We are a university group that studies how small aircraft can do work on pipework. We need a pipe-perching hexacopter with a gripper that turns valve handwheels, for our own experiments.

1. Quantity: one aircraft, built in our general prototype workshop. It stocks no carbon sheet, and its press brake cannot fold deep, narrow channels.
2. Cost: about 1,500 euros for bought parts and materials, with no money for moulds.
3. Pipe: horizontal, 90 mm outside; an 88.9 mm pipe must work too. Bare pipe begins 96 mm to each side of the valve's stem.
4. Handwheel: 80 to 100 mm across, plain or knobbed, level, on a stem that does not rise. The rim's middle lies 141 mm above the pipe's axis, and the stem nut stands 14 mm above that.
5. Turning: 1 N m at the wheel, both ways, with the rotors stopped. Any number of turns without letting go, each in 4 s or less.
6. If the wheel comes off its stem, the gripper must hold it, up to 0.3 kg.
7. Perching: it must stay on the pipe without power, up to 10° off upright.
8. Approach: at least 25 mm free on each side of the pipe as it comes down.
9. Take-off mass: 4 kg at most.
10. Width: 1.1 m at most over the turning propellers.
11. Flight: at least 8 minutes of hover on a charge.
12. Safety: one pull by hand, outside the propeller circles, must cut power to every drive.
13. Repair: students must be able to change a broken arm with hand tools.
14. Place of use: a dry indoor hall, 10 to 30 °C.

# The design

## Where the valve's torque goes

The wheel asks for 1 N m. At an estimated 14 N and 0.24 N m per rotor, three rotors carrying the whole 32 N hover load give only 3 × 0.24 × 10.8/14 = 0.56 N m of yaw. The pipe must take the reaction.

I put one leg on each of two opposite arms, 238 mm apart along the pipe. The reaction is then 1/0.238 = 4.2 N sideways at each claw. Each claw starts 7 mm outside the valve's fittings. The pipe lies 345 mm below the arms, so this force twists each leg's arm by up to 4.2 × 0.345 = 1.45 N m. A pinch joint alone could slip, so an M3 screw crosses tee and arm.

## Choices weighed

| Question | Chosen | Rejected | Why |
|---|---|---|---|
| Closing the claws | The aircraft's weight | A servo per claw | Two more servos to buy and 110 g to carry; grip depends on power |
| Closing the jaws | Fixed servo, rod through the turning axis | Servo on the turning part | Endless turns wind up its cable or need slip rings |
| Number of jaws | Three | Two | Two opposed jaws do not centre a round wheel sideways |
| Turning drive | 3:1 gears | Servo direct | 1 N m would be the servo's full stall torque |
| Centre plates | 2 mm phenolic laminate | 2 mm aluminium | The pair would weigh about 140 g more |

The cost aim decides the first row and favours hobby servos and printed parts.

## A claw that its load shuts

A saddle rests on the pipe and slides in the leg. Two fingers pivot on the cheeks, and their tails cross to the opposite side and hang from the saddle in forks. As the aircraft sinks, the forks lift the tails and the fingers close 18° below the pipe's middle.

Each claw carries 16.2 N. The spring takes 3.2 N (0.038 N/mm × 83 mm) and the saddle's own weight 0.3 N. Each newton at a pad needs 0.88 N in its fork, so the two fingers together balance 0.65 N of load per newton of pad force. Each pad therefore presses with 12.7/0.65 = 20 N.

The slide has 60 mm of travel to open and 4 mm in reserve for wear and the smaller pipe. Fully open, the pads stand about 162 mm apart. At lift-off, the spring and the weight of saddle and tails open the claw.

The brake cannot fold a channel 125 mm deep and 25 mm wide, so two L-shaped cheeks are screwed to a printed socket.

## Gripping without a cable on the turning part

The jaw servo turns a 17-tooth pinion inside an oblong rack frame. The frame lifts a 5 mm rod through a hollow spindle. A small bearing at the rod's end lets the hub turn while three links draw in the jaws. The stroke is 24 mm.

| Plain rim | Rack force | Force per pad | Torque at friction 0.6 |
|---|---|---|---|
| 100 mm | 39 N | 14.4 N | 3 × 14.4 × 0.6 × 0.05 = 1.3 N m |
| 80 mm | 39 N | 9.9 N | 0.7 N m |
| 80 mm | 60 N | 15.2 N | 3 × 15.2 × 0.6 × 0.04 = 1.1 N m |

At the pinion's 8.5 mm radius, 39 N takes 0.33 N m and 60 N takes 0.51 N m. A 1 N m servo could hold the higher force for seconds only, which would leave a plain 80 mm rim 0.7 N m for longer. The jaw servo therefore gives 3 × 0.51 = 1.5 N m at stall and holds 60 N at a third of it. The gripper board is to use 60 N on small wheels without knobs and 39 N on the others. Knobs add a positive drive.

The turning servo gives 0.33 N m through 12 and 36 helical teeth. The pinion's teeth see 41 N, about 10 MPa at the root. The jaws stall at 2.7 N m. With a servo that turns them at 118°/s unloaded, 1 N m would slow them to 118 × (1 − 1/2.7) = 74°/s, or 4.8 s a turn. The chosen servo runs at 85 rpm, which gives 170°/s unloaded and 170 × (1 − 1/2.7) = 107°/s, or 3.4 s a turn, at 1 N m. Two 12 × 21 × 5 mm ball bearings carry the gear and the three-armed spider below it.

## Lift and airframe

Neighbouring rotors stand 325 mm apart, which leaves about 20 mm between 12 inch propellers. Six rotors at 14 N lift 84 N, twice the weight at the 4 kg limit. A 16 × 14 mm carbon tube sees 14 N × 242 mm / 166 mm³ = 20 MPa at its root clamp. At the cross hole of a leg's arm it is 14 × 206 / 123 = 23 MPa, and even three times that at the hole's edge is little for carbon tube.

Hover needs about 180 W of ideal air power. At 45 % overall efficiency that is 27 A; I allow 28 A. Four fifths of a 6 Ah pack then lasts 10 minutes. A 4 Ah pack would fall short of 8, even with its lower mass.

## Materials and making

| Pieces | Material | Process |
|---|---|---|
| Centre, motor, deck, controller and payload plates | Phenolic laminate | Routed |
| Arms, legs, rails, mast | Carbon tube and rod | Bought cut to length |
| Arm clamps, rail hangers | Aluminium 6061-T6 | Milled, drilled, anodised |
| Spindle, guide rods, mast fittings | Aluminium 6061-T6 | Turned |
| Cheeks | Aluminium 5052-H32 | Laser cut, folded |
| Push rod; pivot sleeves | Stainless 303; brass C360 | Turned |
| Claw and gripper bodies, gears, tees, plug tray | PETG | Printed; running bores reamed |
| Return springs | Stainless 304 | Coiled |
| Grip pads; battery pad | Rubber; foam | Cut |
| Two boards | FR4 | Board line |

For one aircraft, printing needs no moulds. Printed levers lie flat, so that bending runs along the layers. In printed pieces, screws that must come out again run in threaded inserts, except for the thread-forming screws of the servos, the gripper board and a small accessory clamp. Routed openings have rounded corners.

Motors, speed controllers, propellers, servos, battery, flight electronics, bearings and fasteners are bought.

## Power and wiring

The battery feeds an arming key, an 80 A fuse, a current sensor and the power board, in that order. A tray holds the key below the propellers, its middle about 40 mm outside the nearest circle. Pulling it cuts every drive.

Each rotor has a plug on its arm. Both servos are fixed to the gripper's housing, so no cable crosses a moving joint. Each draws about 3 A at stall, so the gripper board's 6 V converter gives up to 8 A. Both together take 6 × 6/(0.9 × 14) = 2.9 A from the battery, too close to the limit of the gripper's 3 A fuse and plug to rest on estimates: the stall currents have to be measured, or both parts rated higher, before release. A magnet and a Hall switch count the turns.

## Assembly and repair

The root bolts stand up through the lower plate and locate the clamps and the upper plate. The arms slide in to their stops, and then the nuts are tightened. The gripper is built on the bench and hung below. Both claws are shut on a straight pipe while the legs' glue sets; then the arms are drilled through the tees. Propellers go on last.

To change an arm, a student unplugs the rotor, takes off the motor pod, cuts the ties and loosens four root nuts. For the two rear arms, the gripper's plate comes off first, on six screws, because it covers some of the bolts' heads. A leg's arm must also come out of its tee, and the new one needs its cross hole drilled.

## Check against the brief

The model that follows still has the cut-off described above, which must change before its release.

| Target | Verdict |
|---|---|
| One built in the workshop, within its limits | Met: no carbon sheet, no deep fold |
| 1,500 euros | Not costed; passive claws, hobby servos and prints serve it, but the parts list must be priced before anything is ordered |
| 90 mm pipe | Met: the saddle's pads are curved to 90 mm, and the claws start 103 mm from the stem, beyond the 96 mm |
| 88.9 mm pipe | To be tested: an estimated 3.5 of the 4 mm reserve is used |
| Wheel of 80 to 100 mm | To be tested: the jaws open to 110 mm, but gripping a plain 80 mm rim with 60 N may take an estimated 23.8 of the 24 mm stroke, so a longer one has to be worked out. The rod ends 13.5 mm above the stem nut, or 9.5 mm with the legs' reserve used |
| 1 N m | To be tested: an estimated 3 × 15.2 × 0.6 × 0.04 = 1.1 N m on a plain 80 mm rim, with 60 N on the rack, and 1.3 N m on a plain 100 mm rim, with 39 N. Both rest on an assumed friction, and the printed rack's creep under a lasting 60 N has to be checked |
| Endless turns | Met: no stop or cable limits the turning part |
| 4 s a turn | To be tested: an estimated 360/107 = 3.4 s at 1 N m |
| Loose wheel, 0.3 kg | Met: friction holds 3 × 9.9 × 0.6 = 18 N against 2.9 N |
| 10° of lean, no power | To be tested: friction gives 137 N × 0.6 × 0.045 m = 3.7 N m against 1.9 N m |
| 25 mm beside the pipe | Met: 36 mm |
| 4 kg | To be weighed: an estimated 3.3 kg |
| 1.1 m | Met: 0.95 m |
| 8 minutes | To be tested: about 10 |
| One pull cuts power | Missed: the key is outside the circles, but the arm has to reach it from below the propellers. A level pull of 3.7/0.345 = 11 N at the arms' height would roll the perched aircraft round the pipe, so the stiff key cannot simply move outward. A light pull plug beyond the propellers' outer edge, 325 + 152 = 477 mm from the aircraft's middle, must open a main switch for all drives when it comes out. The switch has to carry 108 A for seconds; its place, the plug's support, the plug's pull on the perch and the added weight have to be worked out |
| Arm change | Met with hand tools, including a hand drill for the leg arms |
| Dry hall | Met; the gears are open and unsealed. Lithium polymer packs work from about 0 °C, and PETG softens near 80 °C |

Weak spots that stay open:

- Nothing centres the aircraft along the pipe. A 100 mm wheel leaves 5 mm around it, so the pilot must land that closely. A guide has to be worked out, or the group asked whether it can fly to 5 mm.
- The saddle's edges slope 27°, too little for rubber at a friction of 0.6 to slide. The pilot has to ease the aircraft into the middle. Steeper or slicker edges must be drawn.
- The gripper board must stop a turn at 1.5 N m. At the full 2.7 N m, the jaws' printed ears could come close to yielding. It must also hold the jaw servo to 60 N on the rack: the full 1.5/0.0085 = 176 N would put about 40 MPa on the roots of the printed pinion's teeth, which is close to yielding too. Both limits lie in programs that are not in the model yet and must be proved on a stalled gripper first.
- The root clamps hold the legs' arms against twist by friction alone. A turn stopped at 1.5 N m twists each by 1.5 × 1.45 = 2.2 N m; the clamps' grip has to be calculated against that, or a cross screw added.

design.py (build123d, millimetres) builds the pieces and their assembly, and ends with product, the parts list, where each made piece names the folder of its shop programs. Its other words: bodies: what moves as one, the first standing still; joins: how the copies of a body hold; joints: a tree, each at 0 in the pose drawn; stops: copies that meet at the end of a range; loops: pins that close a linkage; couples: gears, screws, belts and cables; springs: their two ends; cables: drawn only; order: each copy with the way it comes from, and how far; show: about six seconds of the product at work; stands: false if it is held, hung or bolted down; mounted: what a wall, door or bench holds; yearly: how many are made in a year; spec: the ratings, loads, sizes and flows of such a product; drives: what moves each axis; tools: tool points with their payload; balances: it walks, flies, swims or balances. Part 1 of 3:

FILE: design.py
"""Pipe-perching hexacopter with a three-jaw gripper that turns valve handwheels."""

import math
from functools import cache

from build123d import *


# ---- Levels. Heights on the aircraft are counted from the plane of the arms.
ARM_LEVEL = 440
PIPE_Z, PIPE_D = -345, 90
WHEEL_Z = -204

# ---- Holes
M25, M3 = 2.5, 3
M22_CLEAR, M25_CLEAR, M3_CLEAR, M25_SINK = 2.4, 2.7, 3.2, 5.6
M25_INSERT, M3_INSERT = 3.5, 4
INSERT_L, LONG_INSERT_L = 4, 5.7
SMALL_PILOT, SERVO_PILOT = 1.7, 2.3  # for thread-forming screws 2.2 and 2.9
M25_CORE, M3_CORE, TAP_RUN_OUT = 2.05, 2.5, 1  # a blind hole is drilled deeper than it is tapped
M3_RELIEF = (2.3, 0.9)
LEAD_IN, PRESS = 0.4, 0.02  # a chamfer at the mouth of a seat; the interference in plastic, where pins are grooved too and bearings shut in
SLIP = 0.05  # off a turned shaft that goes into a reamed seat

# ---- Arms and clamps
ARM_COUNT, MOTOR_R = 6, 325
ARM_D, TUBE_WALL = 16, 1
CLAMP_W, CLAMP_H, CLAMP_T, CLAMP_GAP, CLAMP_PITCH, CLAMP_EAR = 26, 10.5, 6, 0.5, 21, 7
ROOT_CLAMPS, STOP_LIP, STOP_BORE = (50, 80), 1, 13  # a lip in the inner clamp stops the arm
ARM_ROOT, ARM_TIP = ROOT_CLAMPS[0] - CLAMP_T / 2 + STOP_LIP, 354
ARM_L = ARM_TIP - ARM_ROOT
TIP_CLAMP = 23  # each side of the motor
CAP_FILLET, CUP_FLOOR = 3.5, 0.8

PLATE_T, PLATE_R, PLATE_SIDES, PLATE_CORNER = 2, 97, 12, 12
LOWER_OPENING, UPPER_OPENING = (56, 28, 6), (54, 44, 6)  # length, width, corner
PLATE_TOP = CLAMP_H + PLATE_T
WINDOW = ((54, -7, 4), (76, -12, 4), (76, 12, 4), (54, 7, 4))  # between two arms
LOWER_WINDOWS, UPPER_WINDOWS = (30, 150, 330), range(30, 360, 60)
MOTOR_PLATE, PLATE_FILLET = (54, 28, 38), 3  # length, width, round middle
SHAFT_HOLE = 9  # room for the end of the motor's shaft
MOTOR_HOLES = [(r * math.cos(math.radians(a)), r * math.sin(math.radians(a))) for r, a in ((12.5, 45), (9.5, 135), (12.5, 225), (9.5, 315))]  # 19 x 25 motor cross
STANDOFF_L = 8
PAYLOAD_TOP = -PLATE_TOP - STANDOFF_L
PAYLOAD_POSTS = [(s * x, y) for x, y in ((40, -22), (40, 22), (26, 67)) for s in (-1, 1)]
PAYLOAD_HALF = [(47, -30, 6), (47, 102, 6)]
CABLE_WAYS, CABLE_WAY = [(-33, 44), (33, 44)], (28, 14)
POST_D, POST_L = 5, 35
END_POST = 65
DECK_POSTS = [(-END_POST, 0), (END_POST, 0), (-39, -27), (39, -27), (-39, 27), (39, 27)]
DECK_Z = PLATE_TOP + POST_L
DECK_L, DECK_MID = 154, (94, 66)
DECK_WINDOWS, DECK_WINDOW_PITCH, DECK_WINDOW = 3, 34, (24, 26, 5)
CONTROLLER_PLATE, CONTROLLER_WINDOW = (44, 88, 5), (20, 36, 5)
DAMPER_L = 15
DAMPER_D, DAMPER_TAP, DAMPER_WAIST = 8, 4.5, (3, 4)  # a slim waist keeps the rotors' shaking from the flight controller
DAMPERS = [(x, y) for x in (-15, 15) for y in (-39, 39)]
CONTROLLER_Z = PLATE_TOP + DAMPER_L + PLATE_T

# ---- Rails, mast, battery and small fittings
RAIL_D, RAIL_L, RAIL_X, RAIL_Z = 10, 300, 30, 25.5
HANGER_Y, HANGER_D, HANGER_BORE, HANGER_T, HANGER_PITCH, HANGER_TAP = 85, 20, 15, 5, 14, 5
HANGER_H = RAIL_Z - PLATE_TOP
MAST_AT, MAST_D, MAST_TOP, MAST_GRIP = (72, 50), 4, 165, 8
FOOT_D, FOOT_H, FOOT_TAP = 12, 22, 6  # mast foot
MAST_CUP_D, MAST_CUP_H = 28, 11
MAST_Z = PLATE_TOP + FOOT_H - MAST_GRIP
MAST_L = MAST_TOP - MAST_CUP_H + MAST_GRIP - MAST_Z
BATTERY, BATTERY_X, BATTERY_EDGE = (158, 46, 50), -6, 7
BATTERY_PAD, BATTERY_PAD_T = (100, 40, 3), 3.5
BATTERY_Z = DECK_Z + PLATE_T + BATTERY_PAD_T
STRAP_X, STRAP_W, STRAP_T, STRAP_TAIL, BUCKLE = 62, 19, 1.5, 9, (22, 12, 3.5)
STRAP_SLOT, STRAP_BRIDGE, STRAP_RISE = (20.5, 6, 1.6), 12, 5.2  # a strap is woven through two slots in the deck, over the end post's screw
TAG_PLACES, TAG_LEAN, TAG_T = (162, 146), 14, 3
TAG_HALF = [(11.5, -3, 1), (11.5, -14, 6), (8, -23, 6), (12.5, -35, 6), (10.5, -44, 4), (3, -44, 3), (0, -41.5, 3)]
TAG_NOTCH, TAG_SLOTS, TAG_SLOT = (46, 7), [(-4.6, -35), (4.6, -35)], (6, 2.4)
CLIP_D, CLIP_T, CLIP_TAIL, CLIP_SLIT, CLIP_SCREWS = 20, 7, 22, 2, (-11.5, -18.5)
BUTTON_AT, BUTTON_D, BUTTON_L = (0, 87), 8, 8
RADIO, RADIO_Y = (24, 36, 10), 76
RECEIVER_TURN = -38
SMA_AT, SMA_D, SMA_L, SMA_REACH = (7, -RADIO[1] / 2, 5), 6.35, 4, 9

# ---- Main power path, on a tray midway between the left arm and the front left arm; places are (outward, across)
BAY_ANGLE, SENSOR_R, SENSOR_SIZE = 210, 74, (25, 19, 14)
TRAY_ROOT, TRAY_KNEE, TRAY_END, TRAY_TOP, TRAY_SLOPE = 87, 135, 180, 2, 20
TRAY_W, TRAY_WALL, TRAY_FLOOR, TRAY_DECK, TRAY_POST = 48, 3, 2.5, 4, 8
TRAY_SCREWS = [(TRAY_ROOT + TRAY_POST / 2, s * (TRAY_W - TRAY_POST) / 2) for s in (-1, 1)]
XT90, XT90_PITCH, XT90_CUP = (21, 10.3, 24), 10.9, (5.5, 8)  # a mated XT90 pair: body, distance of the poles, solder cups
XT90_FLANGE, XT90_SCREWS = (33, 11, 2.5), [(-13.5, 0), (13.5, 0)]
PLUG_R, KEY_R = 172, 170
MAIN_FUSE, FUSE_AT, TIE_SLOT = (13, 9, 42), (92, -5), (3.2, 1.6)

# ---- Rotors
MOTOR_D, MOTOR_SEAT, PROP_HUB, PROP_WASHER, MAGNET_RING_Z = 40, 28.5, 8, 3, 6.5
MOTOR_BEARINGS = (1, 15)
BLADE = [(5, 12, 5, 0), (14, 14, 4.6, 12), (30, 23, 3.6, 21), (50, 29, 2.8, 20), (75, 28, 2.2, 16), (105, 22, 1.7, 12), (130, 15, 1.3, 10), (146, 8, 1, 9), (152, 3, 0.7, 8)]  # radius, chord, thickness, angle
AEROFOIL = ((0.5, 0), (0.42, 0.6), (0.2, 1), (-0.15, 0.8), (-0.5, 0))
BLADE_ANGLES = (95, 161, 173, 95, 149, 31)
ESC, ESC_R = (52, 20, 9), 247
ESC_TIES, WIRE_TIE = (229, 265), 168
ROTOR_PLUG, ROTOR_PLUG_R, ROTOR_PLUG_PITCH = (13, 5.4, 21), 200, 3.5  # a mated MR30 pair
BELL_SPOKES, BELL_SPOKE, BELL_WINDOW = 6, 3, (11, 17.6)

# ---- Legs and claws; u runs across the pipe, v up
LEG_X, LEG_D, LEG_TOP, LEG_BOTTOM = 119, 20, -15, -127
GLUE_PLAY = 0.2
TEE_D, TEE_L, TEE_BOTTOM, TEE_EAR, TEE_SCREWS = 27, 28, -60, 5, [(-7, 17), (7, 17)]
TEE_STEM, TEE_RIB_T, TEE_RIB = 26, 5, [(5, -5), (15.5, -8), (15.5, -20), (13.5, TEE_BOTTOM), (5, TEE_BOTTOM)]
TEE_EARS, TEE_SLIT = [(12, 5), (12, 21.5, 3)], 1.2
CROSS_HOLE, CROSS_SEAT, CROSS_SINK = 3.1, 11.5, 6  # a screw through tee and arm carries the valve's torque
SOCKET_W, SOCKET_TOP, CLAW_TOP, SOCKET_FOOT = 25, -101, -135, 4
SOCKET_CORNER, SOCKET_EDGE, GUSSET_T = 6, 1.5, 9
CHEEK_T, CHEEK_BEND, CHEEK_GAP, CHEEK_HALF = 2, 2, 25, 22
CHEEK_SCREWS = [(4.8, -16), (4.8, 16)]
CHEEK_TANGENT, CHEEK_FOOT, FLANGE_EDGE = CLAW_TOP - CHEEK_T - CHEEK_BEND, (55.5, -260, 8), 0.4
STRUT_W, TRUSS_SPINE = 3.6, [(4.5, v) for v in (-143, -170, -199, -228, -257)]
TRUSS_EDGE = [(19.5, -143), (23, -158), (30, -184), (38, -213), (42, -238), (38, -257)]
PIVOT, TAIL_END, FORK_PIN = (45, -252), (68, -202), (17, -149)
TAIL_ARCH, TAIL_DEPTH, FINGER_HUB = (10, -202), 14, 16
TAIL_WEB = [(0, 0), (3, -24), (34, 25, 60), (76, 50), (55, 50), (22, 31)]  # from the pivot; stiffens the tail where it is bent most
FINGER_W, TAIL_IN, TAIL_OUT, PLAY = 24, 0.4, 7.6, 0.4
FINGER_SLOPE, FINGER_PAD, FINGER_PAD_L = 18, 5, 28  # the pad meets the pipe so many degrees below its middle
FINGER_BITE = 1.7  # perched, pins, finger and pad give this much, and the weight presses the pad with 20 N; the unbent finger is drawn so far into the pipe
FINGER_KNEE, FINGER_REACH, KNEE_BACK, FINGER_TIP, FINGER_BELLY, FINGER_EDGE = 15, 19, (-11, 5), 6, (-1, -48, 60), 1
FINGER_DOWELS, FINGER_DOWEL_L = [(-3.5, -28), (-10, -84)], 20  # from the pivot
FORK_L = math.dist(FORK_PIN, TAIL_END)
FORK_ANGLE = math.degrees(math.atan2(TAIL_END[1] - FORK_PIN[1], TAIL_END[0] - FORK_PIN[0]))
FORK_BACK, FORK_EYE, FORK_WAIST = 6, 14, [(26, -3), (FORK_L - 14, -3)]
FORK_BRIDGE = [(2, FORK_BACK), (7, 1), (24, 1), (24, FORK_BACK)]
SLEEVE_D, SLEEVE_TAP, SLEEVE_RUN, DOWEL_D, DOWEL_RUN, GROOVES_PASS = 5, 6, 5.1, 3, 3.1, 3.2
HEAD_TOP, HEAD_BOTTOM, SADDLE_SCREW, GUIDE_PIN, SIDE_PIN = -142, -160, -151, -156.5, -192
SADDLE_T, SADDLE_NECK, SADDLE_FOOT, SADDLE_TAPER, HEAD_EAR = 4, 16, 44, (-196, -250), 10
SADDLE_WINDOWS = ([(0, -212, 3), (15, -256, 3)], [(15, -262, 5), (15, -292, 5)])
SADDLE_PAD, SADDLE_PAD_ARC = 1.5, 54
LEG_TRAVEL, LEG_SQUEEZE = 60, 4  # from the perch: up until the claw is open, and down in reserve, for play, wear and an 88.9 pipe
GUIDE_SLOT, GUIDE_PIN_L, SIDE_PIN_L = 3.3, 30, 8
GUIDE_D, GUIDE_BORE, GUIDE_L, GUIDE_STUD, SPRING_SEAT = 5, 6.2, 100, 5, -110  # the rod guides only the spring
SPRING_D, SPRING_WIRE, SPRING_COILS, SPRING_FREE = 8, 0.5, 34, 115
SPRING_L, SPRING_POCKET = SPRING_SEAT - HEAD_TOP, SPRING_D + 1.2

# ---- Gripper: fixed parts
HOUSING_W, HOUSING_WALL, HOUSING_TOP, HOUSING_BOTTOM = 38, 3, -25, -114
HOUSING_FRONT, HOUSING_BACK, FRONT_WALL = 7, 62, 2
FRONT_WINDOW, SIDE_WINDOW_AT, SIDE_WINDOW = [(2, -41, 2.2), (15, -32.5, 2.2), (15, -49.5, 2.2)], (39, -60), (28, 34, 8)
FRONT_HOLE, RAIL_INSIDE, SERVO_SEAT, BACKING, GUIDE_BOSS = 14, 11, 8.5, 13.5, 8
SHELF_BACK, SHELF_T, BOARD_BOSS, SERVO_PLAY = 72, 7.5, 6, 0.3  # the play lets the gears' mesh be set
CAP_FRONT, CAP_W = -16, 40
CAP_T = PAYLOAD_TOP - PLATE_T - HOUSING_TOP
CAP_SCREWS = [(x, y) for x in (-15, 15) for y in (14, 52)]
BRACKET_T, BRACKET_TOP, LEDGE_TOP, LEDGE_T, LEDGE_W = 3, -80, -111, 4.5, 26
LEDGE_CORNER, LEDGE_RIB_T, LEDGE_RIB_H = 6, 1.4, 6.5
BRACKET_SCREWS = [(x, z) for x in (-7, 7) for z in (-86, -107)]
BRACKET_DOWELS, BRACKET_DOWEL_L, DOWEL_SEAT = [(-14, -92), (14, -92)], 8, 7
# standard-size servo: case, ear holes 49.5 x 10 with their brass eyelets in, 25-tooth spline
SERVO_L, SERVO_W, SERVO_AXIS, SERVO_UP, SERVO_DOWN = 40.4, 20, 10.1, 10, 26.7
SERVO_EARS, SERVO_EAR_T, SERVO_COLLAR, SERVO_TIP, SPLINE_D, SPLINE_L = 54.5, 2.5, 11.6, 15.4, 5.9, 3.4
SPLINE_TEETH, SPLINE_ROOT, PINION_HUB = 25, 5.4, (11, 3.8)
SERVO_GROMMET, SERVO_LEAD = (2.5, 4.5, 3), 4 - SERVO_DOWN  # where the lead leaves the case
SERVO_MID = SERVO_AXIS - SERVO_L / 2
SERVO_HOLES = [(SERVO_MID + x, y) for x in (-24.75, 24.75) for y in (-5, 5)]
JAW_SERVO_Y = HOUSING_FRONT + FRONT_WALL + SERVO_PLAY + SERVO_UP
COMPUTER, COMPUTER_Y, COMPUTER_SCREWS = (90, 26, 66), 87, (-30, 30)
HALL_AT = (15, 11.5)

# ---- Gripper: rack, rod and turning carrier
PRESSURE_ANGLE, BACKLASH = 25, 0.2  # the backlash comes off the rack and the ring gear
MODULE, PINION_TEETH, PINION_Z, STROKE = 1, 17, -63, 24
PINION_R = MODULE * PINION_TEETH / 2
RACK_T, RACK_BACK = 12, 3.5  # the teeth's width, and how much of it lies behind the rod
RACK_W, RACK_TOP, RACK_BOTTOM, NECK_W, NECK_BOTTOM = 39, -49.5, -104, 10, -110.7
RACK_GUIDE, RACK_TEETH, RACK_GUIDE_L = (14.5, -57), 11, 20
RACK_SLOTS = [((7.5, -100), (5.5, 1.2), 0), ((14, -98.5), (4.5, 1.6), 20)]  # place, size, slant
ROD_D, ROD_SOCKET, ROD_TOP, ROD_STUD_D, ROD_STUD_L = 5, 4, -97.7, M3, 10  # head and stud
ROD_HEAD_D = ROD_SOCKET - SLIP
ROD_PIN, ROD_PIN_D, ROD_PIN_PASS = -101, 2, 2.1
TURN_MODULE, RING_TEETH, DRIVE_TEETH, HELIX, DRIVE_SHIFT = 1.25, 36, 12, 22, 0.3
HELIX_MODULE = TURN_MODULE / math.cos(math.radians(HELIX))
GEAR_CENTRES = HELIX_MODULE * (RING_TEETH + DRIVE_TEETH) / 2
GEAR_Z, GEAR_W, GEAR_LIP, GEAR_EDGE = -126.5, 7, 1, 0.5
RACK_PINION_L = RACK_T + PINION_HUB[1]
TURN_SERVO_Z = GEAR_Z + GEAR_W - SPLINE_L + SERVO_TIP
BEARING_ID, BEARING_OD, BEARING_W, BEARING_GAP = 12, 21, 5, 2  # 6801
BEARING_SEAT, BEARING_LIP, BEARING_RACES = BEARING_OD - PRESS, 19, (14.9, 15.1)
UPPER_BEARING = GEAR_Z + GEAR_W - GEAR_LIP - BEARING_W
LOWER_BEARING = UPPER_BEARING - BEARING_GAP - BEARING_W
SPINDLE_Z = LEDGE_TOP - LEDGE_T
SPINDLE_PILOT, SPINDLE_SHOULDER, SPINDLE_END = 7.5, 14.5, -134.5
SPINDLE_STUB, SPINDLE_FLANGE, FLANGE_CONE = (SPINDLE_PILOT - SLIP, 4), (23, 3), 1.2
SPINDLE_BORE, SPINDLE_SCREWS, GROOVE_D, GROOVE_W = 5.1, [(-8.6, 0), (8.6, 0)], 11.5, 1.1  # groove for a DIN 471 circlip
SPIDER_Z, SPIDER_T, SPIDER_WAIST, SPIDER_FINGER, SPIDER_NOTCH, SPIDER_EAR = -133.5, 4.5, 18, 12, 5.8, 3.4
GEAR_HUB, SPIDER_SEAT = GEAR_Z - SPIDER_Z - SPIDER_T, SPIDER_Z + SPIDER_T - LOWER_BEARING
COVER_D, COVER_T, COVER_SEAT, COVER_BORE, COVER_RECESS, CARRIER_BOLT_R = 36, 4.5, 2, 12, 2.6, 14
MAGNET_R, MAGNET_ANGLE, MAGNET_D, MAGNET_T = 18.5, 60, 4, 2
JAW_COUNT, GRIPPER_TURN = 3, 85
JAW_ANGLES = range(0, 360, 360 // JAW_COUNT)
JAW_PIVOT, JAW_PIN, HUB_PIN = (56.5, -130.5), (57, -177.5), (17, -169)  # radius, height
JAW_W, JAW_SLOT, LINK_W, LINK_H, PIN_D, PIN_RUN = 7.6, 8.2, 14, 8, 2.5, 2.6
HUB_D, HUB_BORE, LINK_NOTCH, WAIST_R, WAIST_DEPTH = 18, 7, 10, 9.2, 1.2
LINK_L = math.dist(HUB_PIN, JAW_PIN)
LINK_ANGLE = math.degrees(math.atan2(JAW_PIN[1] - HUB_PIN[1], JAW_PIN[0] - HUB_PIN[0]))
HOOK_AT, HOOK_R, HOOK_ANGLE, JAW_PAD, JAW_PAD_L = (4.5, -71), 13, 45, 3, 10  # from the jaw's pivot; the pads clamp wheels of 80 to 100 wherever in its reserve the leg rests
HOOK_CENTRE = (HOOK_AT[0] - HOOK_R, HOOK_AT[1])
JAW_BACK, JAW_EYES, JAW_LUG = [(12.2, -84.5, 4), (12.8, -50, 200), (10, 9.5)], (10, 9), 7
SWIVEL_OD, SWIVEL_W, SWIVEL_TOP, SWIVEL_RACES, SWIVEL_SPACER = 10, 4, -166.5, (5.2, 5.4), (5, 3.1, 1)  # 623
COLLAR_D, COLLAR_H, COLLAR_Z, SET_SCREW_L = 10, 6, HUB_PIN[1] + LINK_H / 2 + 0.3, 3

# ---- Boards
BOARD_T, BATTERY_VOLTS, MOTOR_AMPS = 1.6, 14.8, 18
POWER_R, POWER_HOLES = 38.5, [(x, y) for x in (-20, 20) for y in (-23, 23)]
POWER_Z = -CLAMP_H + STANDOFF_L
WIRE_SIDE = (1, 1, -1, -1, 1, -1)  # the flank of each arm that its wires follow
ESC_PADS = {"plus": (26, 8), "minus": (33, 11), "signal": (33, 4)}  # along and across the arm
POWER_PADS = {"battery plus": (-31, -5), "battery minus": (-21, -13), "gripper": (27, -11), "computer": (17, 11), "controller": (0, -15)}
WIRE_HOLE, BATTERY_HOLE, SOCKET_H = 2, 4, 8
GRIPPER_BOARD, GRIPPER_BOARD_AT = (56, 48), (22, 34, -62)
GRIPPER_BOARD_HOLES = [(u, v) for u in (-23.5, 23.5) for v in (-20, 20)]
GRIPPER_PADS = {"supply": (-12, -19), "jaw servo": (23.5, 11.5), "turn servo": (23.5, 2), "hall": (23.5, -8), "computer": (1, -19), "interlock": (12, -19)}

ON_FLOOR = (Align.CENTER, Align.CENTER, Align.MIN)
HANGING = (Align.CENTER, Align.CENTER, Align.MAX)


# ======================================================================== sketch helpers
def polar(radius, angle, about=(0, 0)):
    return (about[0] + radius * math.cos(math.radians(angle)), about[1] + radius * math.sin(math.radians(angle)))


def outline(points, radius=0):
    """A polygon with rounded corners; a third number in a point is that corner's own radius."""
    with BuildSketch(mode=Mode.PRIVATE) as shape:
        with BuildLine():
            Polyline([p[:2] for p in points], close=True)
        make_face()
        for p in points:
            if r := (p[2] if len(p) > 2 else radius):
                fillet(shape.vertices().sort_by_distance((*p[:2], 0))[0], r)
    face = shape.sketch.face()
    return face if face.normal_at().Z > 0 else -face


def both_sides(half):
    """The points of a right half, followed by their mirror image."""
    return [*half, *[(-p[0], *p[1:]) for p in reversed(half) if p[0]]]


def truss_window(corners, web):
    """The opening that three struts of width web leave between three nodes."""
    sides = [math.dist(corners[k - 1], corners[k - 2]) for k in range(3)]
    half = sum(sides) / 2
    inradius = math.sqrt(math.prod(half - s for s in sides) / half)
    centre = [sum(s * c[i] for s, c in zip(sides, corners)) / (2 * half) for i in (0, 1)]
    return outline([tuple(centre[i] + (c[i] - centre[i]) * (1 - web / 2 / inradius) for i in (0, 1)) for c in corners], 1.2)


def gear_face(teeth, module, helix=0, shift=0, backlash=0):
    """Involute teeth with round roots, cut square to the axis, with a tooth on +X."""
    lean, flank = math.cos(math.radians(helix)), math.tan(math.radians(PRESSURE_ANGLE))
    pressure = math.atan(flank / lean)
    pitch = module / lean * teeth / 2
    base, tip, root = pitch * math.cos(pressure), pitch + (1 + shift) * module, pitch - (1.25 - shift) * module
    foot = max(base, root + 0.4 * module)
    involute = lambda a: math.tan(a) - a
    half = lambda r: math.degrees((math.pi / 2 + 2 * shift * flank) / teeth - backlash / 2 / pitch + involute(pressure) - involute(math.acos(min(base / r, 1))))
    radii = [foot + (tip - foot) * k / 6 for k in range(7)]
    edges = []
    for k in range(teeth):
        at, step = 360 * k / teeth, 360 / teeth
        rise, fall = ([Vector(polar(r, at + side * half(r))) for r in radii] for side in (-1, 1))
        edges += [Edge.make_spline(rise), Edge.make_line(rise[-1], fall[-1]), Edge.make_spline(fall[::-1]), Edge.make_three_point_arc(fall[0], polar(root, at + step / 2), polar(foot, at + step - half(foot)))]
    return Face(Wire(edges))


def helical_teeth(teeth, hand, shift, backlash=0):
    pitch = HELIX_MODULE * teeth / 2
    twist = math.degrees(GEAR_W * math.tan(math.radians(HELIX)) / pitch)
    over, edge = pitch + (1 + shift) * TURN_MODULE + 0.1, GEAR_EDGE + 0.1
    blank = turned([(0, 0), (over - edge, 0), (over, edge), (over, GEAR_W - edge), (over - edge, GEAR_W), (0, GEAR_W)])
    return Solid.extrude_linear_with_rotation(gear_face(teeth, TURN_MODULE, HELIX, shift, backlash), (0, 0, 0), (0, 0, GEAR_W), hand * twist) & blank


def turned(profile):
    """A round piece from its half section (radius, height)."""
    with BuildPart() as piece:
        with BuildSketch(Plane.XZ):
            add(outline(profile))
        revolve(axis=Axis.Z)
    return piece.part


def tube(outside, inside, length):
    with BuildPart() as piece:
        with BuildSketch():
            Circle(outside / 2)
            if inside:
                Circle(inside / 2, mode=Mode.SUBTRACT)
        extrude(amount=length)
    return piece.part


def block(x0, x1, y0, y1, z0, z1):
    return Solid.make_box(x1 - x0, y1 - y0, z1 - z0, Plane((x0, y0, z0)))


def holes(places, diameter):
    """Round holes in the sketch that is being drawn."""
    with Locations(*places):
        Circle(diameter / 2, mode=Mode.SUBTRACT)


def rims(piece, diameter, height):
    return piece.edges().filter_by(GeomType.CIRCLE).filter_by(lambda e: abs(e.radius - diameter / 2) < 1e-3 and abs(e.arc_center.Z - height) < 1e-3)


# ======================================================================== airframe
ARM_ANGLES = [360 * k / ARM_COUNT for k in range(ARM_COUNT)]
ROOT_BOLTS = [polar(s * CLAMP_PITCH / 2, a + 90, polar(r, a)) for a in ARM_ANGLES for r in ROOT_CLAMPS for s in (-1, 1)]
TIP_BOLTS = [(x, y) for x in (-TIP_CLAMP, TIP_CLAMP) for y in (-CLAMP_PITCH / 2, CLAMP_PITCH / 2)]
HANGERS = [(x, y) for x in (-RAIL_X, RAIL_X) for y in (-HANGER_Y, HANGER_Y)]
HANGER_SCREWS = [(x + s * HANGER_PITCH / 2, y) for x, y in HANGERS for s in (-1, 1)]
TRAY_POSTS = [polar(across, BAY_ANGLE + 90, polar(r, BAY_ANGLE)) for r, across in TRAY_SCREWS]


def centre_plate(window_angles, screws, opening):
    with BuildSketch() as plate:
        RegularPolygon(PLATE_R, PLATE_SIDES, major_radius=False, rotation=180 / PLATE_SIDES)
        fillet(plate.vertices(), PLATE_CORNER)
        RectangleRounded(*opening, mode=Mode.SUBTRACT)
        for angle in window_angles:
            add(outline(WINDOW), rotation=angle, mode=Mode.SUBTRACT)
        holes(ROOT_BOLTS, M25_CLEAR)
        holes(screws + TRAY_POSTS, M3_CLEAR)
    return plate.sketch


@cache
def make_lower_plate():
    with BuildPart() as plate:
        extrude(centre_plate(LOWER_WINDOWS, POWER_HOLES + PAYLOAD_POSTS, LOWER_OPENING), amount=PLATE_T)
    return plate.part


@cache
def make_upper_plate():
    with BuildPart() as plate:
        with BuildSketch():
            add(centre_plate(UPPER_WINDOWS, DECK_POSTS + DAMPERS + [MAST_AT], UPPER_OPENING))
            holes(HANGER_SCREWS, M25_CLEAR)
            holes([BUTTON_AT], BUTTON_D + 0.2)
        extrude(amount=PLATE_T)
    return plate.part


@cache
def make_motor_plate():
    length, width, middle = MOTOR_PLATE
    with BuildPart() as plate:
        with BuildSketch() as flat:
            Rectangle(length, width)
            Circle(middle / 2)
            fillet(flat.vertices().filter_by(lambda v: abs(v.Y) > 1), PLATE_FILLET)
            holes(TIP_BOLTS, M25_CLEAR)
            holes(MOTOR_HOLES, M3_CLEAR)
            holes([(0, 0)], SHAFT_HOLE)
        extrude(amount=PLATE_T)
    return plate.part


@cache
def make_battery_deck():
    with BuildPart() as deck:
        with BuildSketch() as flat:
            Rectangle(DECK_L, BATTERY[1])
            Rectangle(*DECK_MID)
            fillet(flat.vertices(), PLATE_FILLET)
            with GridLocations(DECK_WINDOW_PITCH, 0, DECK_WINDOWS, 1):
                RectangleRounded(*DECK_WINDOW, mode=Mode.SUBTRACT)
            with GridLocations(2 * STRAP_X, STRAP_BRIDGE + STRAP_SLOT[1], 2, 2):
                RectangleRounded(*STRAP_SLOT, mode=Mode.SUBTRACT)
            holes(DECK_POSTS, M3_CLEAR)
        extrude(amount=PLATE_T)
    return deck.part


@cache
def make_battery_pad():
    with BuildPart() as pad:  # keeps the pack off the screw heads
        with BuildSketch():
            RectangleRounded(*BATTERY_PAD)
        extrude(amount=BATTERY_PAD_T)
    return pad.part


@cache
def make_controller_plate():
    with BuildPart() as plate:
        with BuildSketch():
            RectangleRounded(*CONTROLLER_PLATE)
            RectangleRounded(*CONTROLLER_WINDOW, mode=Mode.SUBTRACT)
            holes(DAMPERS, M3_CLEAR)
        extrude(amount=PLATE_T)
    return plate.part


@cache
def make_payload_plate():
    with BuildPart() as plate:
        with BuildSketch():
            add(outline(both_sides(PAYLOAD_HALF)))
            holes(PAYLOAD_POSTS + CAP_SCREWS + [(x, COMPUTER_Y) for x in COMPUTER_SCREWS], M3_CLEAR)
            with Locations(*CABLE_WAYS):
                SlotOverall(*CABLE_WAY, rotation=90, mode=Mode.SUBTRACT)
        extrude(amount=PLATE_T)
    return plate.part


@cache
def make_arm():
    return tube(ARM_D, ARM_D - 2 * TUBE_WALL, ARM_L)


@cache
def make_leg_arm():
    with BuildPart() as arm:
        add(make_arm())
        with Locations((0, 0, LEG_X - ARM_ROOT)):
            Cylinder(CROSS_HOLE / 2, 2 * ARM_D, rotation=(90, 0, 0), mode=Mode.SUBTRACT)  # drilled through the tee once the leg is set
    return arm.part


@cache
def make_rail():
    return tube(RAIL_D, RAIL_D - 2 * TUBE_WALL, RAIL_L)


@cache
def make_mast():
    return tube(MAST_D, 0, MAST_L)


@cache
def make_clamp_half():
    with BuildPart() as clamp:
        with BuildSketch():
            add(outline(both_sides([(CLAMP_W / 2, CLAMP_GAP), (CLAMP_W / 2, CLAMP_H)])))
            holes([(0, 0)], ARM_D)
        extrude(amount=CLAMP_T / 2, both=True)
        with BuildSketch(Plane.XZ):
            with GridLocations(CLAMP_PITCH, 0, 2, 1):
                Circle(M25_CLEAR / 2)
        extrude(amount=-CLAMP_H, mode=Mode.SUBTRACT)
    return clamp.part


@cache
def make_stop_clamp():
    """: the lower half of an inner root clamp, whose lip the arm's end meets."""
    with BuildPart() as clamp:
        add(make_clamp_half())
        with BuildSketch(Plane.XY.offset(-CLAMP_T / 2)):
            Circle(ARM_D / 2)
            holes([(0, 0)], STOP_BORE)
            split(bisect_by=Plane.XZ.offset(-CLAMP_GAP), keep=Keep.BOTTOM)
        extrude(amount=STOP_LIP)
    return clamp.part


@cache
def make_clamp_cap():
    """The tapped, round-backed lower half of a tip clamp."""
    with BuildPart() as cap:
        with BuildSketch() as flat:
            Circle(CLAMP_H)
            Rectangle(CLAMP_W, 2 * CLAMP_EAR)
            add(outline(both_sides([(CLAMP_W, -CLAMP_GAP), (CLAMP_W, CLAMP_W)])), mode=Mode.SUBTRACT)
            fillet(flat.vertices().filter_by(lambda v: abs(v.Y + CLAMP_EAR) < 0.01 and abs(v.X) < CLAMP_H), CAP_FILLET)
            holes([(0, 0)], ARM_D)
        extrude(amount=CLAMP_T / 2, both=True)
        with BuildSketch(Plane.XZ):
            with GridLocations(CLAMP_PITCH, 0, 2, 1):
                Circle(M25 / 2)  # tapped
        extrude(amount=CLAMP_H, mode=Mode.SUBTRACT)
    return cap.part


@cache
def make_rail_hanger():
    with BuildPart() as hanger:
        with BuildSketch():
            Circle(HANGER_D / 2)
            Rectangle(HANGER_D, HANGER_H, align=(Align.CENTER, Align.MAX))
            holes([(0, 0)], HANGER_BORE)
        extrude(amount=HANGER_T / 2, both=True)
        with BuildSketch(Plane.XZ.offset(HANGER_H)):
            with GridLocations(HANGER_PITCH, 0, 2, 1):
                Circle(M25 / 2)  # tapped
        extrude(amount=-HANGER_TAP, mode=Mode.SUBTRACT)
        with Locations(Plane.XZ.offset(HANGER_H)):
            with GridLocations(HANGER_PITCH, 0, 2, 1):
                Hole(M25_CORE / 2, HANGER_TAP + TAP_RUN_OUT)
    return hanger.part


MAST_BORE = MAST_D + 0.1
MAST_FOOT_PROFILE = [(FOOT_D / 2, 0), (FOOT_D / 2, 8), (4, 12), (4, FOOT_H - 0.5), (3.5, FOOT_H)]
MAST_CUP_PROFILE = [(MAST_CUP_D / 2, 0), (MAST_CUP_D / 2, 1.5), (6, 1.5), (3, MAST_CUP_H)]


@cache
def make_mast_foot():
    floor = FOOT_H - MAST_GRIP
    return turned([(0, FOOT_TAP + TAP_RUN_OUT), (M3_CORE / 2, FOOT_TAP + TAP_RUN_OUT), (M3_CORE / 2, FOOT_TAP), (1.5, FOOT_TAP), (1.5, 0), *MAST_FOOT_PROFILE, (MAST_BORE / 2, FOOT_H), (MAST_BORE / 2, floor), (0, floor)])


@cache
def make_mast_cup():
    floor = MAST_CUP_H - MAST_GRIP
    return turned([(0, 0), *MAST_CUP_PROFILE, (MAST_BORE / 2, MAST_CUP_H), (MAST_BORE / 2, floor), (0, floor)])


@cache
def make_slotted_tag():
    with BuildPart() as tag:
        with BuildSketch():
            add(outline(both_sides(TAG_HALF)))
            holes([(0, 0)], ARM_D)
            SlotOverall(*TAG_NOTCH, rotation=90, mode=Mode.SUBTRACT)
            with Locations(*TAG_SLOTS):
                SlotOverall(*TAG_SLOT, mode=Mode.SUBTRACT)
        extrude(amount=TAG_T)
    return tag.part


@cache
def make_accessory_clamp():
    with BuildPart() as clamp:
        with BuildSketch():
            Circle(CLIP_D / 2)
            add(outline(both_sides([(CLIP_D / 2, 0), (CLIP_D / 2, -CLIP_TAIL, 2)])))
            holes([(0, 0)], ARM_D)
            Rectangle(CLIP_SLIT, CLIP_TAIL, align=(Align.CENTER, Align.MAX), mode=Mode.SUBTRACT)
        extrude(amount=CLIP_T / 2, both=True)
        for side, diameter in ((1, M22_CLEAR), (-1, SMALL_PILOT)):
            with BuildSketch(Plane.YZ):
                with Locations(*[(v, 0) for v in CLIP_SCREWS]):
                    Circle(diameter / 2)
            extrude(amount=side * CLIP_D / 2, mode=Mode.SUBTRACT)
    return clamp.part


def tray_underside(r):
    return -CLAMP_H - max(r - TRAY_KNEE, 0) * math.tan(math.radians(TRAY_SLOPE))


# The two sockets share one line of poles, so that the link between them is short and straight
PLUG_SEAT = Pos(PLUG_R, XT90_PITCH / 2, TRAY_TOP) * Rot(0, 0, 90)
KEY_SEAT = Pos(KEY_R, -XT90_PITCH / 2, tray_underside(KEY_R)) * Rot(0, 180 + TRAY_SLOPE, 0) * Rot(0, 0, 90)
FUSE_MIDDLE = (FUSE_AT[0] + MAIN_FUSE[2] / 2, FUSE_AT[1])


@cache
def make_plug_tray():
    """: a channel from between the centre plates that carries the battery's socket, the arming key's socket and the fuse."""
    floor, post_end, deck_start = TRAY_FLOOR - CLAMP_H, TRAY_ROOT + TRAY_POST, 2 * PLUG_R - TRAY_END
    rise = TRAY_DECK / math.cos(math.radians(TRAY_SLOPE))
    floor_end = TRAY_KNEE + (rise - TRAY_FLOOR) / math.tan(math.radians(TRAY_SLOPE))
    with BuildPart() as tray:
        with BuildSketch(Plane.XZ):
            add(outline([(TRAY_ROOT, -CLAMP_H), (TRAY_KNEE, -CLAMP_H, 20), (TRAY_END, tray_underside(TRAY_END), 2), (TRAY_END, TRAY_TOP, 2), (TRAY_KNEE, TRAY_TOP, 40), (post_end, CLAMP_H), (TRAY_ROOT, CLAMP_H)]))
        extrude(amount=TRAY_W / 2, both=True)
        with BuildSketch(Plane.XZ):
            add(outline([(TRAY_ROOT, floor), (floor_end, floor, 20), (TRAY_END, tray_underside(TRAY_END) + rise), (TRAY_END, TRAY_TOP - TRAY_DECK), (deck_start, TRAY_TOP - TRAY_DECK), (deck_start, CLAMP_H), (TRAY_ROOT, CLAMP_H)]))
        extrude(amount=TRAY_W / 2 - TRAY_WALL, both=True, mode=Mode.SUBTRACT)
        with Locations(*TRAY_SCREWS):
            Box(TRAY_POST, TRAY_POST, 2 * CLAMP_H)
            Hole(M3_INSERT / 2)
        for seat in (PLUG_SEAT, KEY_SEAT):
            with BuildSketch(Plane(seat)):
                SlotCenterToCenter(XT90_PITCH, XT90_CUP[0] + 1.5)
                with Locations(*XT90_SCREWS):
                    Circle(M25_INSERT / 2)
            extrude(amount=-TRAY_DECK, mode=Mode.SUBTRACT)
        with Locations((*FUSE_MIDDLE, floor)):
            with GridLocations(0, MAIN_FUSE[0] + TIE_SLOT[1], 1, 2):
                Box(*TIE_SLOT, TRAY_FLOOR, align=HANGING, mode=Mode.SUBTRACT)
    return tray.part


# ======================================================================== legs and claws
@cache
def make_leg_tube():
    return tube(LEG_D, LEG_D - 2 * TUBE_WALL, LEG_TOP - LEG_BOTTOM)


@cache
def make_leg_tee():
    with BuildPart() as tee:
        Cylinder(TEE_D / 2, TEE_L, rotation=(0, 90, 0))
        Cylinder(TEE_STEM / 2, -TEE_BOTTOM, align=HANGING)
        with BuildSketch(Plane.YZ):  # a rib before and behind the stem
            add(outline(both_sides(TEE_RIB)))
        extrude(amount=TEE_RIB_T / 2, both=True)
        with BuildSketch(Plane.XY.offset(-TEE_EAR)):  # pinch ears
            add(outline(both_sides(TEE_EARS)))
        extrude(amount=2 * TEE_EAR)
        with BuildSketch(Plane.YZ):
            Circle(ARM_D / 2)
            Rectangle(TEE_D, TEE_SLIT, align=(Align.MIN, Align.CENTER))
        extrude(amount=TEE_L, both=True, mode=Mode.SUBTRACT)
        with Locations((0, 0, LEG_TOP)):
            Cylinder((LEG_D + GLUE_PLAY) / 2, -TEE_BOTTOM, align=HANGING, mode=Mode.SUBTRACT)
            Cylinder(M3_INSERT / 2, -LEG_TOP, align=ON_FLOOR, mode=Mode.SUBTRACT)
        Cylinder(M3_CLEAR / 2, TEE_D, align=ON_FLOOR, mode=Mode.SUBTRACT)
        with Locations((0, 0, CROSS_SEAT)):
            Cylinder(CROSS_SINK / 2, TEE_D, align=ON_FLOOR, mode=Mode.SUBTRACT)
        with Locations(*TEE_SCREWS):
            Cylinder(M3_CLEAR / 2, TEE_D, align=ON_FLOOR, mode=Mode.SUBTRACT)
            Cylinder(M3_INSERT / 2, TEE_EAR, align=HANGING, mode=Mode.SUBTRACT)
        chamfer(rims(tee, LEG_D + GLUE_PLAY, TEE_BOTTOM), LEAD_IN)
    return tee.part


@cache
def make_leg_socket():
    height, seat = SOCKET_TOP - CLAW_TOP, LEG_BOTTOM - CLAW_TOP
    with BuildPart() as socket:
        with BuildSketch():
            RectangleRounded(SOCKET_W, SOCKET_W, SOCKET_CORNER)
        extrude(amount=height)
        fillet(socket.edges().group_by(Axis.Z)[-1], SOCKET_EDGE)
        with BuildSketch():
            RectangleRounded(SOCKET_W + 1, 2 * CHEEK_HALF, 2)
        extrude(amount=SOCKET_FOOT)
        with BuildPart():  # round-topped gussets
            with BuildSketch(Plane.YZ):
                add(outline(both_sides([(CHEEK_HALF - 0.5, SOCKET_FOOT), (SOCKET_W / 2, height - SOCKET_EDGE)])))
            extrude(amount=GUSSET_T / 2, both=True)
            with BuildSketch(Plane.XZ):
                add(outline(both_sides([(GUSSET_T / 2, 0), (GUSSET_T / 2, height - SOCKET_EDGE - 1, GUSSET_T / 2 - 0.5)])))
            extrude(amount=CHEEK_HALF, both=True, mode=Mode.INTERSECT)
        with Locations(*[(s * x, y) for x, y in CHEEK_SCREWS for s in (-1, 1)]):
            Cylinder(M3_INSERT / 2, INSERT_L + 1, align=ON_FLOOR, mode=Mode.SUBTRACT)
        with BuildSketch(Plane.XY.offset(seat)):  # the tube is bonded over a plug
            Circle((LEG_D + GLUE_PLAY) / 2)
            Circle(LEG_D / 2 - TUBE_WALL - 0.3, mode=Mode.SUBTRACT)
        extrude(amount=height, mode=Mode.SUBTRACT)
        Cylinder(SPRING_POCKET / 2, SPRING_SEAT - CLAW_TOP, align=ON_FLOOR, mode=Mode.SUBTRACT)  # spring pocket
        Cylinder(GUIDE_BORE / 2, height, align=ON_FLOOR, mode=Mode.SUBTRACT)
        chamfer(rims(socket, SPRING_POCKET, 0) + rims(socket, LEG_D + GLUE_PLAY, height), LEAD_IN)
    return socket.part


def cheek_web():
    """The upright, pierced part of a cheek, up to its bend."""
    spine, edge = TRUSS_SPINE, TRUSS_EDGE
    with BuildSketch() as web:
        add(outline(both_sides([(CHEEK_HALF, CHEEK_TANGENT), (CHEEK_HALF, CHEEK_TANGENT - 3), CHEEK_FOOT])))
        triangles = [(spine[0], edge[1], spine[1])]
        for k in (1, 2, 3):
            triangles += [(spine[k], edge[k], edge[k + 1]), (spine[k], edge[k + 1], spine[k + 1])]
        triangles += [(spine[4], edge[4], edge[5])]
        for corners in triangles:
            for s in (-1, 1):
                add(truss_window([(s * u, v) for u, v in corners], STRUT_W), mode=Mode.SUBTRACT)
        top, bottom = GUIDE_PIN + LEG_SQUEEZE, SIDE_PIN - LEG_TRAVEL
        with Locations((0, (top + bottom) / 2)):  # guides the saddle by two pins, and its ends stop it
            SlotOverall(top - bottom + DOWEL_D, GUIDE_SLOT, rotation=90, mode=Mode.SUBTRACT)
        holes(both_sides([PIVOT]), M3_CLEAR)
    return web.sketch


def cheek_flange():
    with BuildSketch() as flange:
        add(outline([(FLANGE_EDGE, -CHEEK_HALF), (CHEEK_GAP / 2 - CHEEK_BEND, -CHEEK_HALF), (CHEEK_GAP / 2 - CHEEK_BEND, CHEEK_HALF), (FLANGE_EDGE, CHEEK_HALF)]))
        holes(CHEEK_SCREWS, M3_CLEAR)
        holes([(0, 0)], SPRING_D + 2)
    return flange.sketch


@cache
def make_cheek():
    """Half of the claw's channel: the brake can't fold so deep a U in one piece"""
    with BuildPart() as cheek:
        extrude(Plane.YZ.offset(CHEEK_GAP / 2) * cheek_web(), amount=CHEEK_T, dir=(1, 0, 0))
        extrude(Plane.XY.offset(CLAW_TOP - CHEEK_T) * cheek_flange(), amount=CHEEK_T, dir=(0, 0, 1))
        with BuildSketch(Plane.XZ):
            with Locations((CHEEK_GAP / 2 - CHEEK_BEND, CHEEK_TANGENT)):
                Circle(CHEEK_BEND + CHEEK_T)
                Circle(CHEEK_BEND, mode=Mode.SUBTRACT)
                Rectangle(10, 10, align=Align.MIN, mode=Mode.INTERSECT)
        extrude(amount=CHEEK_HALF, both=True)
    return cheek.part


@cache
def make_saddle_head():
    """: the block that joins the saddle plates and carries the forks."""
    with BuildPart() as head:
        with BuildSketch():
            add(outline(both_sides([(SADDLE_NECK / 2, HEAD_TOP), (SADDLE_NECK / 2, HEAD_BOTTOM)]), 1.5))
            with Locations((0, FORK_PIN[1])):
                SlotCenterToCenter(2 * FORK_PIN[0], HEAD_EAR)
            holes([(-FORK_PIN[0], FORK_PIN[1]), FORK_PIN, (0, GUIDE_PIN)], DOWEL_D - PRESS)
        extrude(amount=TAIL_OUT, both=True)
        with BuildSketch():
            add(outline(both_sides([(SADDLE_NECK / 2, HEAD_TOP), (SADDLE_NECK / 2, HEAD_BOTTOM)]), 1.5))
            holes([(0, GUIDE_PIN)], DOWEL_D - PRESS)
        extrude(amount=TAIL_OUT + PLAY, both=True)
        with Locations((0, SADDLE_SCREW)):
            Hole(M25_INSERT / 2)
        with Locations(Plane.XZ.offset(-HEAD_TOP)):
            Cylinder(M3_INSERT / 2, LONG_INSERT_L + 0.5, align=ON_FLOOR, mode=Mode.SUBTRACT)
    return head.part


@cache
def make_saddle_plate():
    neck, foot = SADDLE_NECK / 2, SADDLE_FOOT / 2
    with BuildPart() as plate:
        with BuildSketch():
            add(outline(both_sides([(neck, HEAD_TOP, 2), (neck, SADDLE_TAPER[0], 30), (foot, SADDLE_TAPER[1], 30), (foot, PIPE_Z)])))
            holes([(0, PIPE_Z)], PIPE_D + 2 * SADDLE_PAD)
            for window in SADDLE_WINDOWS:
                add(outline(both_sides(window)), mode=Mode.SUBTRACT)
            holes([(0, GUIDE_PIN)], GROOVES_PASS)
            holes([(0, SIDE_PIN)], DOWEL_D - PRESS)
        extrude(amount=SADDLE_T)
        with Locations((0, SADDLE_SCREW, SADDLE_T)):
            CounterSinkHole(M25_CLEAR / 2, M25_SINK / 2, counter_sink_angle=90)
    return plate.part


@cache
def make_saddle_pad():
    """About the pipe's axis."""
    with BuildPart() as pad:  # keeps the perch from rolling round the pipe
        with BuildSketch(Plane.XZ.rotated((0, 0, 90 - SADDLE_PAD_ARC / 2))):
            with Locations((PIPE_D / 2, 0)):
                Rectangle(SADDLE_PAD, SADDLE_T, align=Align.MIN)
        revolve(axis=Axis.Z, revolution_arc=SADDLE_PAD_ARC)
    return pad.part


@cache
def make_guide_rod():
    r = GUIDE_D / 2
    neck, width = M3_RELIEF[0] / 2, M3_RELIEF[1]
    return turned([(0, -GUIDE_STUD), (neck, -GUIDE_STUD), (1.5, 1.5 - neck - GUIDE_STUD), (1.5, -width), (neck, -width), (neck, 0), (r, 0), (r, GUIDE_L - 0.5), (r - 0.5, GUIDE_L), (0, GUIDE_L)])


@cache
def make_return_spring():
    return tube(SPRING_D, SPRING_D - 2 * SPRING_WIRE, SPRING_L)


@cache
def make_fork():
    """Along +X from the pin in the saddle head to the finger's tail; its flat back is +Y."""
    with BuildPart() as fork:
        with BuildSketch():
            with Locations((0, FORK_BACK - FORK_EYE / 2)):
                Circle(FORK_EYE / 2)
            with Locations((FORK_L, 0)):
                Circle(FORK_BACK)
            add(outline([(0, FORK_BACK), (0, FORK_BACK - FORK_EYE), *FORK_WAIST, (FORK_L, -FORK_BACK), (FORK_L, FORK_BACK)]))
            holes([(0, 0)], GROOVES_PASS)
            holes([(FORK_L, 0)], SLEEVE_RUN)
        extrude(amount=FINGER_W / 2, both=True)
        with BuildSketch():  # all but the bridge is cut away between the arms
            Rectangle(3 * FORK_L, 2 * FORK_EYE)
            add(outline(FORK_BRIDGE), mode=Mode.SUBTRACT)
        extrude(amount=TAIL_OUT + PLAY, both=True, mode=Mode.SUBTRACT)
    return fork.part


def from_pivot(point):
    return (point[0] + PIVOT[0], point[1] - PIVOT[1])


FINGER_TOUCH = from_pivot(polar(PIPE_D / 2 + FINGER_PAD - FINGER_BITE, 180 + FINGER_SLOPE, (0, PIPE_Z)))


def finger_blade(dowel_holes):
    """The broad part of the front finger, about its pivot."""
    along = FINGER_SLOPE - 90
    knee, tip = polar(-FINGER_KNEE, along, FINGER_TOUCH), polar(FINGER_REACH, along, FINGER_TOUCH)
    with BuildSketch() as blade:
        Circle(FINGER_HUB / 2)
        back = [polar(FINGER_HUB / 2, 175), (knee[0] + KNEE_BACK[0], knee[1] + KNEE_BACK[1], 10), (*polar(FINGER_TIP, along - 90, tip), 2)]
        add(outline([*back, tip, knee, FINGER_BELLY, polar(FINGER_HUB / 2, -10)]))
        holes([(0, 0)], SLEEVE_RUN)
        holes(FINGER_DOWELS, dowel_holes)
    return blade.sketch


@cache
def make_finger():
    with BuildPart() as finger:
        with BuildSketch(Plane.XY.offset(TAIL_IN)):
            SlotArc(Edge.make_three_point_arc((0, 0), from_pivot(TAIL_ARCH), from_pivot(TAIL_END)), TAIL_DEPTH)
            add(outline(TAIL_WEB))
            holes([(0, 0), from_pivot(TAIL_END)], SLEEVE_RUN)
        extrude(amount=TAIL_OUT - TAIL_IN, dir=(0, 0, 1))
        extrude(Plane.XY.offset(TAIL_IN) * finger_blade(DOWEL_D - PRESS), amount=FINGER_W / 2 - TAIL_IN, dir=(0, 0, 1))
        fillet(finger.faces().sort_by(Axis.Z)[-1].outer_wire().edges(), FINGER_EDGE)
    return finger.part


@cache
def make_finger_side():
    with BuildPart() as side:
        extrude(finger_blade(DOWEL_RUN), amount=FINGER_W / 2 + TAIL_IN, dir=(0, 0, 1))
        fillet(side.faces().sort_by(Axis.Z)[0].outer_wire().edges(), FINGER_EDGE)
    return side.part


@cache
def make_tail_spacer():
    return tube(TAIL_DEPTH, SLEEVE_RUN, TAIL_OUT + TAIL_IN)


@cache
def make_finger_pad():
    with BuildPart() as pad:
        with BuildSketch():
            RectangleRounded(FINGER_PAD_L, FINGER_W - 2 * FINGER_EDGE, 2)
        extrude(amount=FINGER_PAD)
    return pad.part

@cache
def make_pivot_sleeve():
    r, end = SLEEVE_D / 2, CHEEK_GAP / 2
    floor = end - SLEEVE_TAP - TAP_RUN_OUT
    half = [(0, floor), (M3_CORE / 2, floor), (M3_CORE / 2, end - SLEEVE_TAP), (1.5, end - SLEEVE_TAP), (1.5, end), (r - 0.3, end), (r, end - 0.3)]  # tapped M3
    return turned([*half, *[(x, -z) for x, z in reversed(half)]])


# ======================================================================== gripper
JAW_SERVO = Plane((0, JAW_SERVO_Y, PINION_Z), x_dir=(0, 0, -1), z_dir=(0, -1, 0))
TURN_SERVO = Plane((0, GEAR_CENTRES, TURN_SERVO_Z), x_dir=(0, -1, 0), z_dir=(0, 0, -1))
BOARD_PLANE = Plane(GRIPPER_BOARD_AT, x_dir=(0, 1, 0), z_dir=(1, 0, 0))
CARRIER_BOLTS = [polar(CARRIER_BOLT_R, a) for a in JAW_ANGLES]


@cache
def make_housing():
    side, inside = HOUSING_W / 2, HOUSING_W / 2 - HOUSING_WALL
    wall, ear = HOUSING_FRONT + FRONT_WALL, JAW_SERVO_Y - SERVO_EAR_T
    servo_top, servo_bottom = PINION_Z + SERVO_L - SERVO_AXIS + SERVO_PLAY, PINION_Z - SERVO_AXIS - SERVO_PLAY
    with BuildPart() as housing:
        add(block(-side, side, HOUSING_FRONT, HOUSING_BACK, HOUSING_BOTTOM, HOUSING_TOP))
        add(block(-inside, inside, wall, HOUSING_BACK, HOUSING_BOTTOM, HOUSING_TOP), mode=Mode.SUBTRACT)
        with BuildSketch(Plane.YZ):  # side windows
            with Locations(SIDE_WINDOW_AT):
                RectangleRounded(*SIDE_WINDOW)
        extrude(amount=side, both=True, mode=Mode.SUBTRACT)
        for x0, x1 in ((-side, -RAIL_INSIDE), (RAIL_INSIDE, side)):  # rails for the cap's screws
            add(block(x0, x1, wall, HOUSING_BACK, servo_top, HOUSING_TOP))
        add(block(-side, side, wall, ear, servo_top, HOUSING_TOP))  # seats for the jaw servo's ears
        add(block(-side, side, wall, ear, servo_bottom - SERVO_SEAT, servo_bottom))
        add(block(-side, side, wall, BACKING, HOUSING_BOTTOM, servo_bottom))  # backing for the bracket's inserts
        add(block(RAIL_INSIDE, side, wall, HOUSING_FRONT + DOWEL_SEAT, RACK_GUIDE[1] - GUIDE_BOSS / 2, RACK_GUIDE[1] + GUIDE_BOSS / 2))
        add(block(-side, side, wall, SHELF_BACK, TURN_SERVO_Z, TURN_SERVO_Z + SHELF_T))  # shelf for the turning servo
        with Locations(BOARD_PLANE):
            with Locations(*GRIPPER_BOARD_HOLES):
                Cylinder(BOARD_BOSS / 2, GRIPPER_BOARD_AT[0] - inside, align=HANGING)
                Cylinder(SMALL_PILOT / 2, GRIPPER_BOARD_AT[0] - inside, align=HANGING, mode=Mode.SUBTRACT)
        with BuildSketch(Plane.XZ.offset(-HOUSING_FRONT)):
            for s in (-1, 1):
                add(outline([(s * x, z, r) for x, z, r in FRONT_WINDOW]))
            with Locations((0, PINION_Z)):
                Circle(FRONT_HOLE / 2)
        extrude(amount=-FRONT_WALL, mode=Mode.SUBTRACT)
        with Locations(Plane.XZ.offset(-HOUSING_FRONT)):
            with Locations(*BRACKET_SCREWS):
                Hole(M25_INSERT / 2, INSERT_L + 2)
            with Locations(*BRACKET_DOWELS, RACK_GUIDE):
                Hole((DOWEL_D - PRESS) / 2, DOWEL_SEAT)
        with Locations(*[(x, y, HOUSING_TOP) for x, y in CAP_SCREWS]):
            Hole(M3_INSERT / 2, LONG_INSERT_L + 2)
        with Locations(JAW_SERVO):
            with Locations(*SERVO_HOLES):
                Cylinder(SERVO_PILOT / 2, JAW_SERVO_Y - wall, align=ON_FLOOR, mode=Mode.SUBTRACT)
        with Locations(TURN_SERVO):
            with Locations((SERVO_MID, 0)):
                Box(SERVO_L + 2 * SERVO_PLAY, SERVO_W + 2 * SERVO_PLAY, SHELF_T, align=HANGING, mode=Mode.SUBTRACT)
            with Locations((SERVO_AXIS, 0)):
                Box(2 * (SERVO_GROMMET[0] + 2 * SERVO_PLAY), SERVO_GROMMET[1] + 2 * SERVO_PLAY, SHELF_T, align=HANGING, mode=Mode.SUBTRACT)  # lets the servo's lead through
            with Locations(*SERVO_HOLES):
                Cylinder(SERVO_PILOT / 2, SHELF_T, align=HANGING, mode=Mode.SUBTRACT)
    return housing.part


@cache
def make_housing_cap():
    with BuildPart() as cap:
        with BuildSketch():
            add(outline(both_sides([(CAP_W / 2, CAP_FRONT), (CAP_W / 2, HOUSING_BACK)]), 2))
            holes(CAP_SCREWS, M3_CLEAR + 0.2)
        extrude(amount=CAP_T)
    return cap.part


@cache
def make_spindle_bracket():
    face = HOUSING_FRONT - BRACKET_T
    with BuildPart() as bracket:
        add(block(-HOUSING_W / 2, HOUSING_W / 2, face, HOUSING_FRONT, HOUSING_BOTTOM, BRACKET_TOP))
        with BuildSketch(Plane.XY.offset(SPINDLE_Z)):
            add(outline(both_sides([(LEDGE_W / 2, -LEDGE_W / 2, LEDGE_CORNER), (LEDGE_W / 2, HOUSING_FRONT)])))
            holes([(0, 0)], SPINDLE_PILOT)
        extrude(amount=LEDGE_T)
        chamfer(rims(bracket, SPINDLE_PILOT, SPINDLE_Z), LEAD_IN)
        with BuildSketch(*[Plane.YZ.offset(s * (LEDGE_W - LEDGE_RIB_T) / 2) for s in (-1, 1)]):  # a rib at each side of the ledge
            add(outline([(LEDGE_CORNER - LEDGE_W / 2, LEDGE_TOP), (face, LEDGE_TOP), (face, LEDGE_TOP + LEDGE_RIB_H)]))
        extrude(amount=LEDGE_RIB_T / 2, both=True)
        with Locations(*[(x, y, LEDGE_TOP) for x, y in SPINDLE_SCREWS]):
            CounterSinkHole(M25_CLEAR / 2, M25_SINK / 2, LEDGE_T, counter_sink_angle=90)
        with Locations(Plane.XZ.offset(-face)):
            with Locations(*BRACKET_SCREWS):
                CounterSinkHole(M25_CLEAR / 2, M25_SINK / 2, BRACKET_T, counter_sink_angle=90)
            with Locations(*BRACKET_DOWELS):
                Cylinder(DOWEL_RUN / 2, BRACKET_T, align=HANGING, mode=Mode.SUBTRACT)
    return bracket.part


def spindle_profile():
    """The spindle's outside, from its free end to its stub; height 0 is the face that bears on the bracket."""
    seat, flange, stub = BEARING_ID / 2, SPINDLE_FLANGE[0] / 2, SPINDLE_STUB[0] / 2
    end, shoulder = SPINDLE_END - SPINDLE_Z, UPPER_BEARING + BEARING_W - SPINDLE_Z
    lower = [(seat - 0.3, end), (seat, end + 0.3), (seat, shoulder), (SPINDLE_SHOULDER / 2, shoulder), (SPINDLE_SHOULDER / 2, -SPINDLE_FLANGE[1]),
             (flange - FLANGE_CONE, -SPINDLE_FLANGE[1]), (flange, FLANGE_CONE - SPINDLE_FLANGE[1])]
    upper = [(flange, 0), (stub, 0), (stub, SPINDLE_STUB[1] - 0.3), (stub - 0.3, SPINDLE_STUB[1])]
    return lower, upper
